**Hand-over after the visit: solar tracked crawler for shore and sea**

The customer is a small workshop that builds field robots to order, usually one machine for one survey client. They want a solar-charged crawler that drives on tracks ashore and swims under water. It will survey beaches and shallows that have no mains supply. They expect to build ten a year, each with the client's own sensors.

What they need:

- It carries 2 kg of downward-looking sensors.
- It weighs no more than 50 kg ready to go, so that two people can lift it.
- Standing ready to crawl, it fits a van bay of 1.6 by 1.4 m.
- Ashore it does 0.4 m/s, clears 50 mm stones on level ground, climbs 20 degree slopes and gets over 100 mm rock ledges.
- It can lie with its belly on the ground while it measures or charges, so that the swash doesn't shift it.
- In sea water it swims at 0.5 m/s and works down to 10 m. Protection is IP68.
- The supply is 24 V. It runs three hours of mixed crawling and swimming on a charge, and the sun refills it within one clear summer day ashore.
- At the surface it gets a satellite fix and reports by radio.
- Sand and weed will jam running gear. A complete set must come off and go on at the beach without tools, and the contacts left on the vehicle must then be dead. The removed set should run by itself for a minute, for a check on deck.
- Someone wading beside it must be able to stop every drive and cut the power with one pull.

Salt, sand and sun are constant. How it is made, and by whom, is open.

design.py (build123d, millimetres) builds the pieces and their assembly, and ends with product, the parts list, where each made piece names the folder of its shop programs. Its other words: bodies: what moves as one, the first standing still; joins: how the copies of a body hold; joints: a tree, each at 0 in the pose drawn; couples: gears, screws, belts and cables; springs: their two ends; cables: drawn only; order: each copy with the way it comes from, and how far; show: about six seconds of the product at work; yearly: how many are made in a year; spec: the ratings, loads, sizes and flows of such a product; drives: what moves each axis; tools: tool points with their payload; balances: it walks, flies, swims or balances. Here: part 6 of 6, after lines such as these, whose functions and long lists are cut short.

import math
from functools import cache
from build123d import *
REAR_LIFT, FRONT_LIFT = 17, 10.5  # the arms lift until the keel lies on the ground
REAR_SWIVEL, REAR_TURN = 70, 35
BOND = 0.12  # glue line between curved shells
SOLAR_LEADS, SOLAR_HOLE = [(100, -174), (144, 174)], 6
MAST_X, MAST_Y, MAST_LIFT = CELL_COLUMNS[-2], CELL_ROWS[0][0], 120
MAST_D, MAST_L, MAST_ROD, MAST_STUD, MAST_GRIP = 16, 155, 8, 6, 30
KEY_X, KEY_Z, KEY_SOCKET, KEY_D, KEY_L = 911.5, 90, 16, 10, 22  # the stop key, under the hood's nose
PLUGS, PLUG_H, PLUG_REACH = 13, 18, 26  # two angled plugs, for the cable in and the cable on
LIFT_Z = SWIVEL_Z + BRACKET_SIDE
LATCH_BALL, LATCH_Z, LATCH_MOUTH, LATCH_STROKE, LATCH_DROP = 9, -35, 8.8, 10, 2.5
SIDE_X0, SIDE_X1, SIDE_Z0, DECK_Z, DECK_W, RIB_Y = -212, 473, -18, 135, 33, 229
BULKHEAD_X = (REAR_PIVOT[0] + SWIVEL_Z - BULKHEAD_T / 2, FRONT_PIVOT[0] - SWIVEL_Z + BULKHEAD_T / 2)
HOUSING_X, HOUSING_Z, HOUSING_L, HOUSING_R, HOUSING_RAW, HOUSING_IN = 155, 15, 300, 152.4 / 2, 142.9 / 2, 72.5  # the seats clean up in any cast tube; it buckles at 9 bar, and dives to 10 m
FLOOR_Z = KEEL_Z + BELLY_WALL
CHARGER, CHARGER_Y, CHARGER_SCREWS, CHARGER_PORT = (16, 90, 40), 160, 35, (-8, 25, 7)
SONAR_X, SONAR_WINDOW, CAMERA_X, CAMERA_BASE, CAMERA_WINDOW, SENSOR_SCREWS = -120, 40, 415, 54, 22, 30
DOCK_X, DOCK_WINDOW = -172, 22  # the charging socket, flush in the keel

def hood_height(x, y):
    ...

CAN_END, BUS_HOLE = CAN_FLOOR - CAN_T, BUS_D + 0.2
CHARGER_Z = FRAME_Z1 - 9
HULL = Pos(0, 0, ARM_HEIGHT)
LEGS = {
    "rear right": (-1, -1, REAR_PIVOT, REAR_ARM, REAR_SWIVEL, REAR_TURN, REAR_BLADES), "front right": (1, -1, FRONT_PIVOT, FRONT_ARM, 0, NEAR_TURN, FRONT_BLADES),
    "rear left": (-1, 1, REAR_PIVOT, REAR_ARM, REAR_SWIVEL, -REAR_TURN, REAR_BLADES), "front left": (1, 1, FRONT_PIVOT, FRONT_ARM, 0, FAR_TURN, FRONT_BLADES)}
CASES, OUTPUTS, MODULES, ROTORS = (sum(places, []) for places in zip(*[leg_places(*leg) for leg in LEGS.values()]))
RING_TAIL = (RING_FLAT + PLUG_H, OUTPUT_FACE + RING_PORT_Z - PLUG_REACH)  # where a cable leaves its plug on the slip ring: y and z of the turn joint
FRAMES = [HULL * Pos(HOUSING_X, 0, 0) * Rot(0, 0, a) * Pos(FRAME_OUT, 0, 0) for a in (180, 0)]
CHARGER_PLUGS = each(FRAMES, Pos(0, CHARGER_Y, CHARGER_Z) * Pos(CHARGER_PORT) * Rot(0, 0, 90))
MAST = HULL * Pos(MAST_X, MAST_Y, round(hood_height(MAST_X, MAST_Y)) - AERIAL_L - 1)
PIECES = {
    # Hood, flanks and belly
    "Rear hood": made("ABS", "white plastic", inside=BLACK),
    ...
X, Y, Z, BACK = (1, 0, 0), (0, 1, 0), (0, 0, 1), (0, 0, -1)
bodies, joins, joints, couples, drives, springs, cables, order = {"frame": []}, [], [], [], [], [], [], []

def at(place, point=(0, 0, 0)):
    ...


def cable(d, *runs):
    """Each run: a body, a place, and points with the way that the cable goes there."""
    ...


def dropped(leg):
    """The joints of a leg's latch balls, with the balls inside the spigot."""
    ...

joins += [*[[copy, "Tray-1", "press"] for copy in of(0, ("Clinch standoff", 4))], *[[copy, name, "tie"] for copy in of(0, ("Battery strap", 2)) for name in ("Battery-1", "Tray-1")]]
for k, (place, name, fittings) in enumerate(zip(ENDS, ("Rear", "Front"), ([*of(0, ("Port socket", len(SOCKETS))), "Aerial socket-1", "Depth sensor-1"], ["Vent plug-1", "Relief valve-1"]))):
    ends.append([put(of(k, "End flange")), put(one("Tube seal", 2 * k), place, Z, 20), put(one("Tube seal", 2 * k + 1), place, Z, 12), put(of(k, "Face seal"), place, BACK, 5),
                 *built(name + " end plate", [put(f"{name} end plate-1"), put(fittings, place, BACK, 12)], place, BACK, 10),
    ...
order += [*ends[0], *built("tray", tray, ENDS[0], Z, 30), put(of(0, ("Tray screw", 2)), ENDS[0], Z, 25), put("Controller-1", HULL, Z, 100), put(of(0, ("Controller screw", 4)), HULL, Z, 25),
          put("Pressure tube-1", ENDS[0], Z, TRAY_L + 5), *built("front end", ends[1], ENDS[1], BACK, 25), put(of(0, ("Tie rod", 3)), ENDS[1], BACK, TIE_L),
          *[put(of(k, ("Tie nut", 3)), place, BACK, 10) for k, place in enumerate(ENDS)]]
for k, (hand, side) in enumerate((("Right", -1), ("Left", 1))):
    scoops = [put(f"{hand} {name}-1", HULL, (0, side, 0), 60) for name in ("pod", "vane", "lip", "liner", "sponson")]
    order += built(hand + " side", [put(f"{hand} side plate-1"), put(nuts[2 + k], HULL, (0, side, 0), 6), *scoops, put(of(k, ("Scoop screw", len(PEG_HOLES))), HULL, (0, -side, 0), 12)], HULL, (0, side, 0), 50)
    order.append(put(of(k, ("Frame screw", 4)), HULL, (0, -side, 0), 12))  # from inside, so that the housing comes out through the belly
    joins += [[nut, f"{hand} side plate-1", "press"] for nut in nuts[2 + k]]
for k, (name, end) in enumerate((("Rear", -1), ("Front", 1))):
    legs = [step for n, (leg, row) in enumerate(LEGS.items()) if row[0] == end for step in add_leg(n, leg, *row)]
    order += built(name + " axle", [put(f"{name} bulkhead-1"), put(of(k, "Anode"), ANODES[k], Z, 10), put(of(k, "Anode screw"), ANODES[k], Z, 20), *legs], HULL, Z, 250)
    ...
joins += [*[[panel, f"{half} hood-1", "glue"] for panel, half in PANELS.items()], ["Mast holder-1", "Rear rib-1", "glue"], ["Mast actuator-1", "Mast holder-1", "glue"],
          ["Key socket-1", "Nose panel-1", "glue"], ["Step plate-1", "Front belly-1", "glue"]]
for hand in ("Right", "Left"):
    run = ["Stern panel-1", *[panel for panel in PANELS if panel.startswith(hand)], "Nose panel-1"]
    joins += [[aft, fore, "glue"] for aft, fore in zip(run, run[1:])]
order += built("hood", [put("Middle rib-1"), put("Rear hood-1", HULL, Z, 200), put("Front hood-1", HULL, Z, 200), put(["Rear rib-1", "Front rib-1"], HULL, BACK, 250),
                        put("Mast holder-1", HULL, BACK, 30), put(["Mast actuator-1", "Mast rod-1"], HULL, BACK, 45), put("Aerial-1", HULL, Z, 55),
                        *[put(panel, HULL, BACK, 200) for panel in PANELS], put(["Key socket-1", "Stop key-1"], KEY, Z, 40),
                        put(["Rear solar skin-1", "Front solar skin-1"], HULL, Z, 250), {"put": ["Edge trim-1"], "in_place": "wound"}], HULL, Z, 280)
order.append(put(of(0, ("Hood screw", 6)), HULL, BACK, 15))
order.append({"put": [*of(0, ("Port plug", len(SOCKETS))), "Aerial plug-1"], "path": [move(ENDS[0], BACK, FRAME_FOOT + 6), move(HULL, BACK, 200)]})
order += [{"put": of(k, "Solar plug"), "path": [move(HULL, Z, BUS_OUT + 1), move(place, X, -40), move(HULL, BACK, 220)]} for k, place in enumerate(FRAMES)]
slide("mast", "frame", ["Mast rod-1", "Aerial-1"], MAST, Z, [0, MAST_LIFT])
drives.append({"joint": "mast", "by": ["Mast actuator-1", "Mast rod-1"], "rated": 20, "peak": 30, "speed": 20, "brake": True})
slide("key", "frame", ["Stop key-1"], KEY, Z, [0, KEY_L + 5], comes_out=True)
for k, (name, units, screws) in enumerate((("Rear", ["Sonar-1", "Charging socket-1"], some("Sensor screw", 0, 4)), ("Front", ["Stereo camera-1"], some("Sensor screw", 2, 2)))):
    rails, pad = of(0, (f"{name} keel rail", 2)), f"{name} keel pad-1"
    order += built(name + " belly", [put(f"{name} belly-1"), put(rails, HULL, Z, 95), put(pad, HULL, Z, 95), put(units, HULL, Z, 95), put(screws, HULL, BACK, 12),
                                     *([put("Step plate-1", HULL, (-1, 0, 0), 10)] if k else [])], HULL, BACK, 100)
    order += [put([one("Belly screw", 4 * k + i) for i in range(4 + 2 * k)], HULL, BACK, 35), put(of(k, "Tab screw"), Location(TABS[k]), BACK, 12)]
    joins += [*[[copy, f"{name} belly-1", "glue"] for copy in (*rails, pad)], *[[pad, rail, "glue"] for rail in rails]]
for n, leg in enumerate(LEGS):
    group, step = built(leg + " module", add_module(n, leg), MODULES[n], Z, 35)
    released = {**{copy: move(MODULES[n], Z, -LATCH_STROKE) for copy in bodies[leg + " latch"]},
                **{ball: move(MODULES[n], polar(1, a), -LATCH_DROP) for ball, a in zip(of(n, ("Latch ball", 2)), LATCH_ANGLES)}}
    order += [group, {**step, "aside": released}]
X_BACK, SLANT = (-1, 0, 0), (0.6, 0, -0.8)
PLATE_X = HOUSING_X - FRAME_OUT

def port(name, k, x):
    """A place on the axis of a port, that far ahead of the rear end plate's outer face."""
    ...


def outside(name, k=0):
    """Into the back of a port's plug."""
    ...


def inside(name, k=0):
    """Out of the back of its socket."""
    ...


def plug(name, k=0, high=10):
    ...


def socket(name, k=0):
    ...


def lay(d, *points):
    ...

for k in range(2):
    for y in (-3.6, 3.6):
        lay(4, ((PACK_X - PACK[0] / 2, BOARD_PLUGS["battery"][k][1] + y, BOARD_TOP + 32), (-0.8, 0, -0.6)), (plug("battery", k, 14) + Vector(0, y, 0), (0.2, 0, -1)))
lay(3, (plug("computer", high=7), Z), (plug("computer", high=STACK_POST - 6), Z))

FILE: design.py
for n, (end, side, pivot, *rest) in enumerate(LEGS.values()):
    lift, swing, inboard, away = f"{list(LEGS)[n]} lift", f"{list(LEGS)[n]} swivel", -side * end, side * end
    round_post = 10 * (end > 0)  # the outer rows lie behind a standoff
    if end < 0:
        chain = [((-66, side * 52, 96), (-0.9, -side * 0.4, -0.2)), ((-90, side * 24, 64), (0, -side * 0.45, -0.9))]
        knuckle = [((-24, inboard * 70, -70), (0.5, inboard * 0.35, -0.8)), ((0, inboard * 77, -83), X)]  # a loop of slack, which the leg takes up as it swings out and lifts
        supply = [((-156, side * 64, 92), (0.9, 0, -0.45)), ((-104, side * 36, 42), (0.6, -side * 0.3, -0.75))]
    else:
        chain = [((280, side * 102, 90), X_BACK), ((-20, side * 98, 66), X_BACK), ((-84, side * 66, 50), (0, -side * 0.9, -0.4))]
        knuckle = [((-26, inboard * 54, -8), (0.85, inboard * 0.25, -0.45))]
        supply = [((430, side * 110, 101), X_BACK), ((330, side * 104, 68), X_BACK), ((-20, side * 108, 65), (-1, 0, -0.1)), ((-88, side * 80, 28), (0, -side * 0.9, -0.4))]
    cable(6, ("frame", CASES[3 * n], ((0, inboard * (PLUGS + PLUG_REACH), CAN_END - PLUG_H), (0, inboard, 0))), ("frame", HULL, *chain, outside("joints", n)))
    lay(6, inside("joints", n), (plug("joints", n, 40) - Vector(20, side * round_post / 2, 0), SLANT), (plug("joints", n), (0.2, 0, -1)))
    lay(2.5, (port("joints", n, 8), (1, 0, 0.2)), (socket("joints", n), (0.9, 0, -0.4)))
    cable(6, (swing, CASES[3 * n + 2], ((0, away * RING_TAIL[0], RING_TAIL[1]), BACK), ((52, away * 52, -34), (0.9, 0, -0.45))),
          (lift, CASES[3 * n + 1], *knuckle),
          ("frame", HULL, ((BULKHEAD_X[end > 0], side * (pivot[1] - 63), LIFT_Z - 1), (-end, 0, 0)), *supply, outside("modules", n)))
    lay(6, inside("modules", n), (plug("modules", n, 38) - Vector(24, -side * round_post, 0), (0.95, 0, -0.3)), (plug("modules", n, 14), (0.15, 0, -1)))
for k, ((x, y), end) in enumerate(zip(SOLAR_LEADS, (-1, 1))):
    charger = Vector(at(HULL.inverse() * FRAMES[k], (-CHARGER[0] / 2, CHARGER_Y, CHARGER_Z + 7)))
    cable(4, ("frame", HULL, ((x, y, hood_height(x, y) + BOND), BACK), ((x, y, DECK_Z - 10), BACK)), ("frame", CHARGER_PLUGS[k], ((0, PLUG_REACH, PLUG_H), (0, -1, 0))))
    run = ([(charger + Vector(-24, -40, 20), X_BACK), (charger + Vector(-110, -44, -25), (-0.85, 0, -0.5)), ((-12, 112, 5), X_BACK), ((-90, 55, -16), (0, -1, 0))] if k else
           [(charger + Vector(-22, 46, 18), X_BACK), ((-66, -96, 20), (-0.4, 0.3, -0.85)), ((-90, -42, -14), (0, 1, 0))])
    lay(5, (charger - Vector(0, end * 40, 0), Z), *run, outside("solar", k))
    lay(5, inside("solar", k), (plug("solar", k), SLANT))
lay(3, ((KEY_X - KEY_L - 8, 0, KEY_Z), X_BACK), ((BULKHEAD_X[1], 0, LIFT_Z), X_BACK), ((-20, -10, 104), X_BACK), ((-116, -44, 40), BACK), outside("key"))
lay(3, inside("key"), (plug("key", high=7), SLANT))
cable(5, ("frame", MAST, ((0, 0, -MAST_L), BACK)), ("frame", HULL, ((-112, 14, 66), (0.8, -0.45, -0.35)), outside("aerial")))
lay(5, ((SONAR_X, 0, FLOOR_Z + 42), Z), ((-116, 14, 20), (0.15, 0.15, 1)), outside("sonar"))
lay(5, ((CAMERA_X, 0, FLOOR_Z + 38), Z), ((385, -62, -36), (-0.6, -0.8, 0)), ((330, -110, -15), X_BACK), ((-15, -110, -15), X_BACK), ((-124, -54, 16), (0, 0.7, 0.7)), outside("camera"))
for name, d in (("aerial", 4), ("sonar", 5), ("camera", 5)):
    lay(d, inside(name), (socket(name), SLANT))
lay(3, ((PLATE_X + 8, 0, HOUSING_Z), X), (socket("depth") + Vector(-4, 0, -3), X))
lay(5, ((DOCK_X, 0, FLOOR_Z + 36), Z), ((SONAR_X, 26, -24), (0.95, 0.2, 0.25)), outside("dock"))
lay(5, inside("dock"), (plug("dock"), SLANT))


def every(what, value, ends=("rear", "front")):
    """A move of all legs; a value in a list holds for the right side, and its opposite for the left."""
    return {f"{end} {side} {what}": sign * value[0] if isinstance(value, list) else value for end in ends for side, sign in (("right", 1), ("left", -1))}


LEVEL = {f"{leg} turn": -row[5] for leg, row in LEGS.items()}
product = {
    "name": "Amphibious solar crawler",
    "yearly": 10,
    "pieces": {name: piece if "bought" in piece else {"folder": name.lower().replace(" ", "_"), **piece} for name, piece in PIECES.items()},
    "bodies": bodies, "joins": joins, "joints": joints, "couples": couples, "drives": drives, "springs": springs, "order": order,
    "balances": True,
    "tools": [{"on": "Cross frame-2", "at": at(HULL, (CAMERA_X, 0, FLOOR_Z)), "payload_kg": 2}],
    "cables": cables,
    "show": [
        {"move": {f"{leg} propeller {i}": 720 for leg in LEGS for i in (1, 2, 3)}, "seconds": 1, "steady": True},
        {"move": {**every("swivel", -REAR_SWIVEL, ["rear"]), **LEVEL, "mast": MAST_LIFT}, "seconds": 1.2},
        {"move": every("track", [-360]), "seconds": 1, "steady": True},
        {"move": {name: angle + (-120 if "right" in name else 120) for name, angle in LEVEL.items()}, "seconds": 1.2},
        {"move": {**every("lift", REAR_LIFT, ["rear"]), **every("lift", FRONT_LIFT, ["front"]), "front right latch": -LATCH_STROKE}, "seconds": 0.8},
        {"move": dropped("front right"), "seconds": 0.2},
        {"move": {"front right module": 40, **{f"front right propeller {i}": 1440 for i in (1, 2, 3)}}, "seconds": 0.8}],
    "spec": {"grams": 40000, "volts": 24, "ip": 68, "run_hours": 3},
}
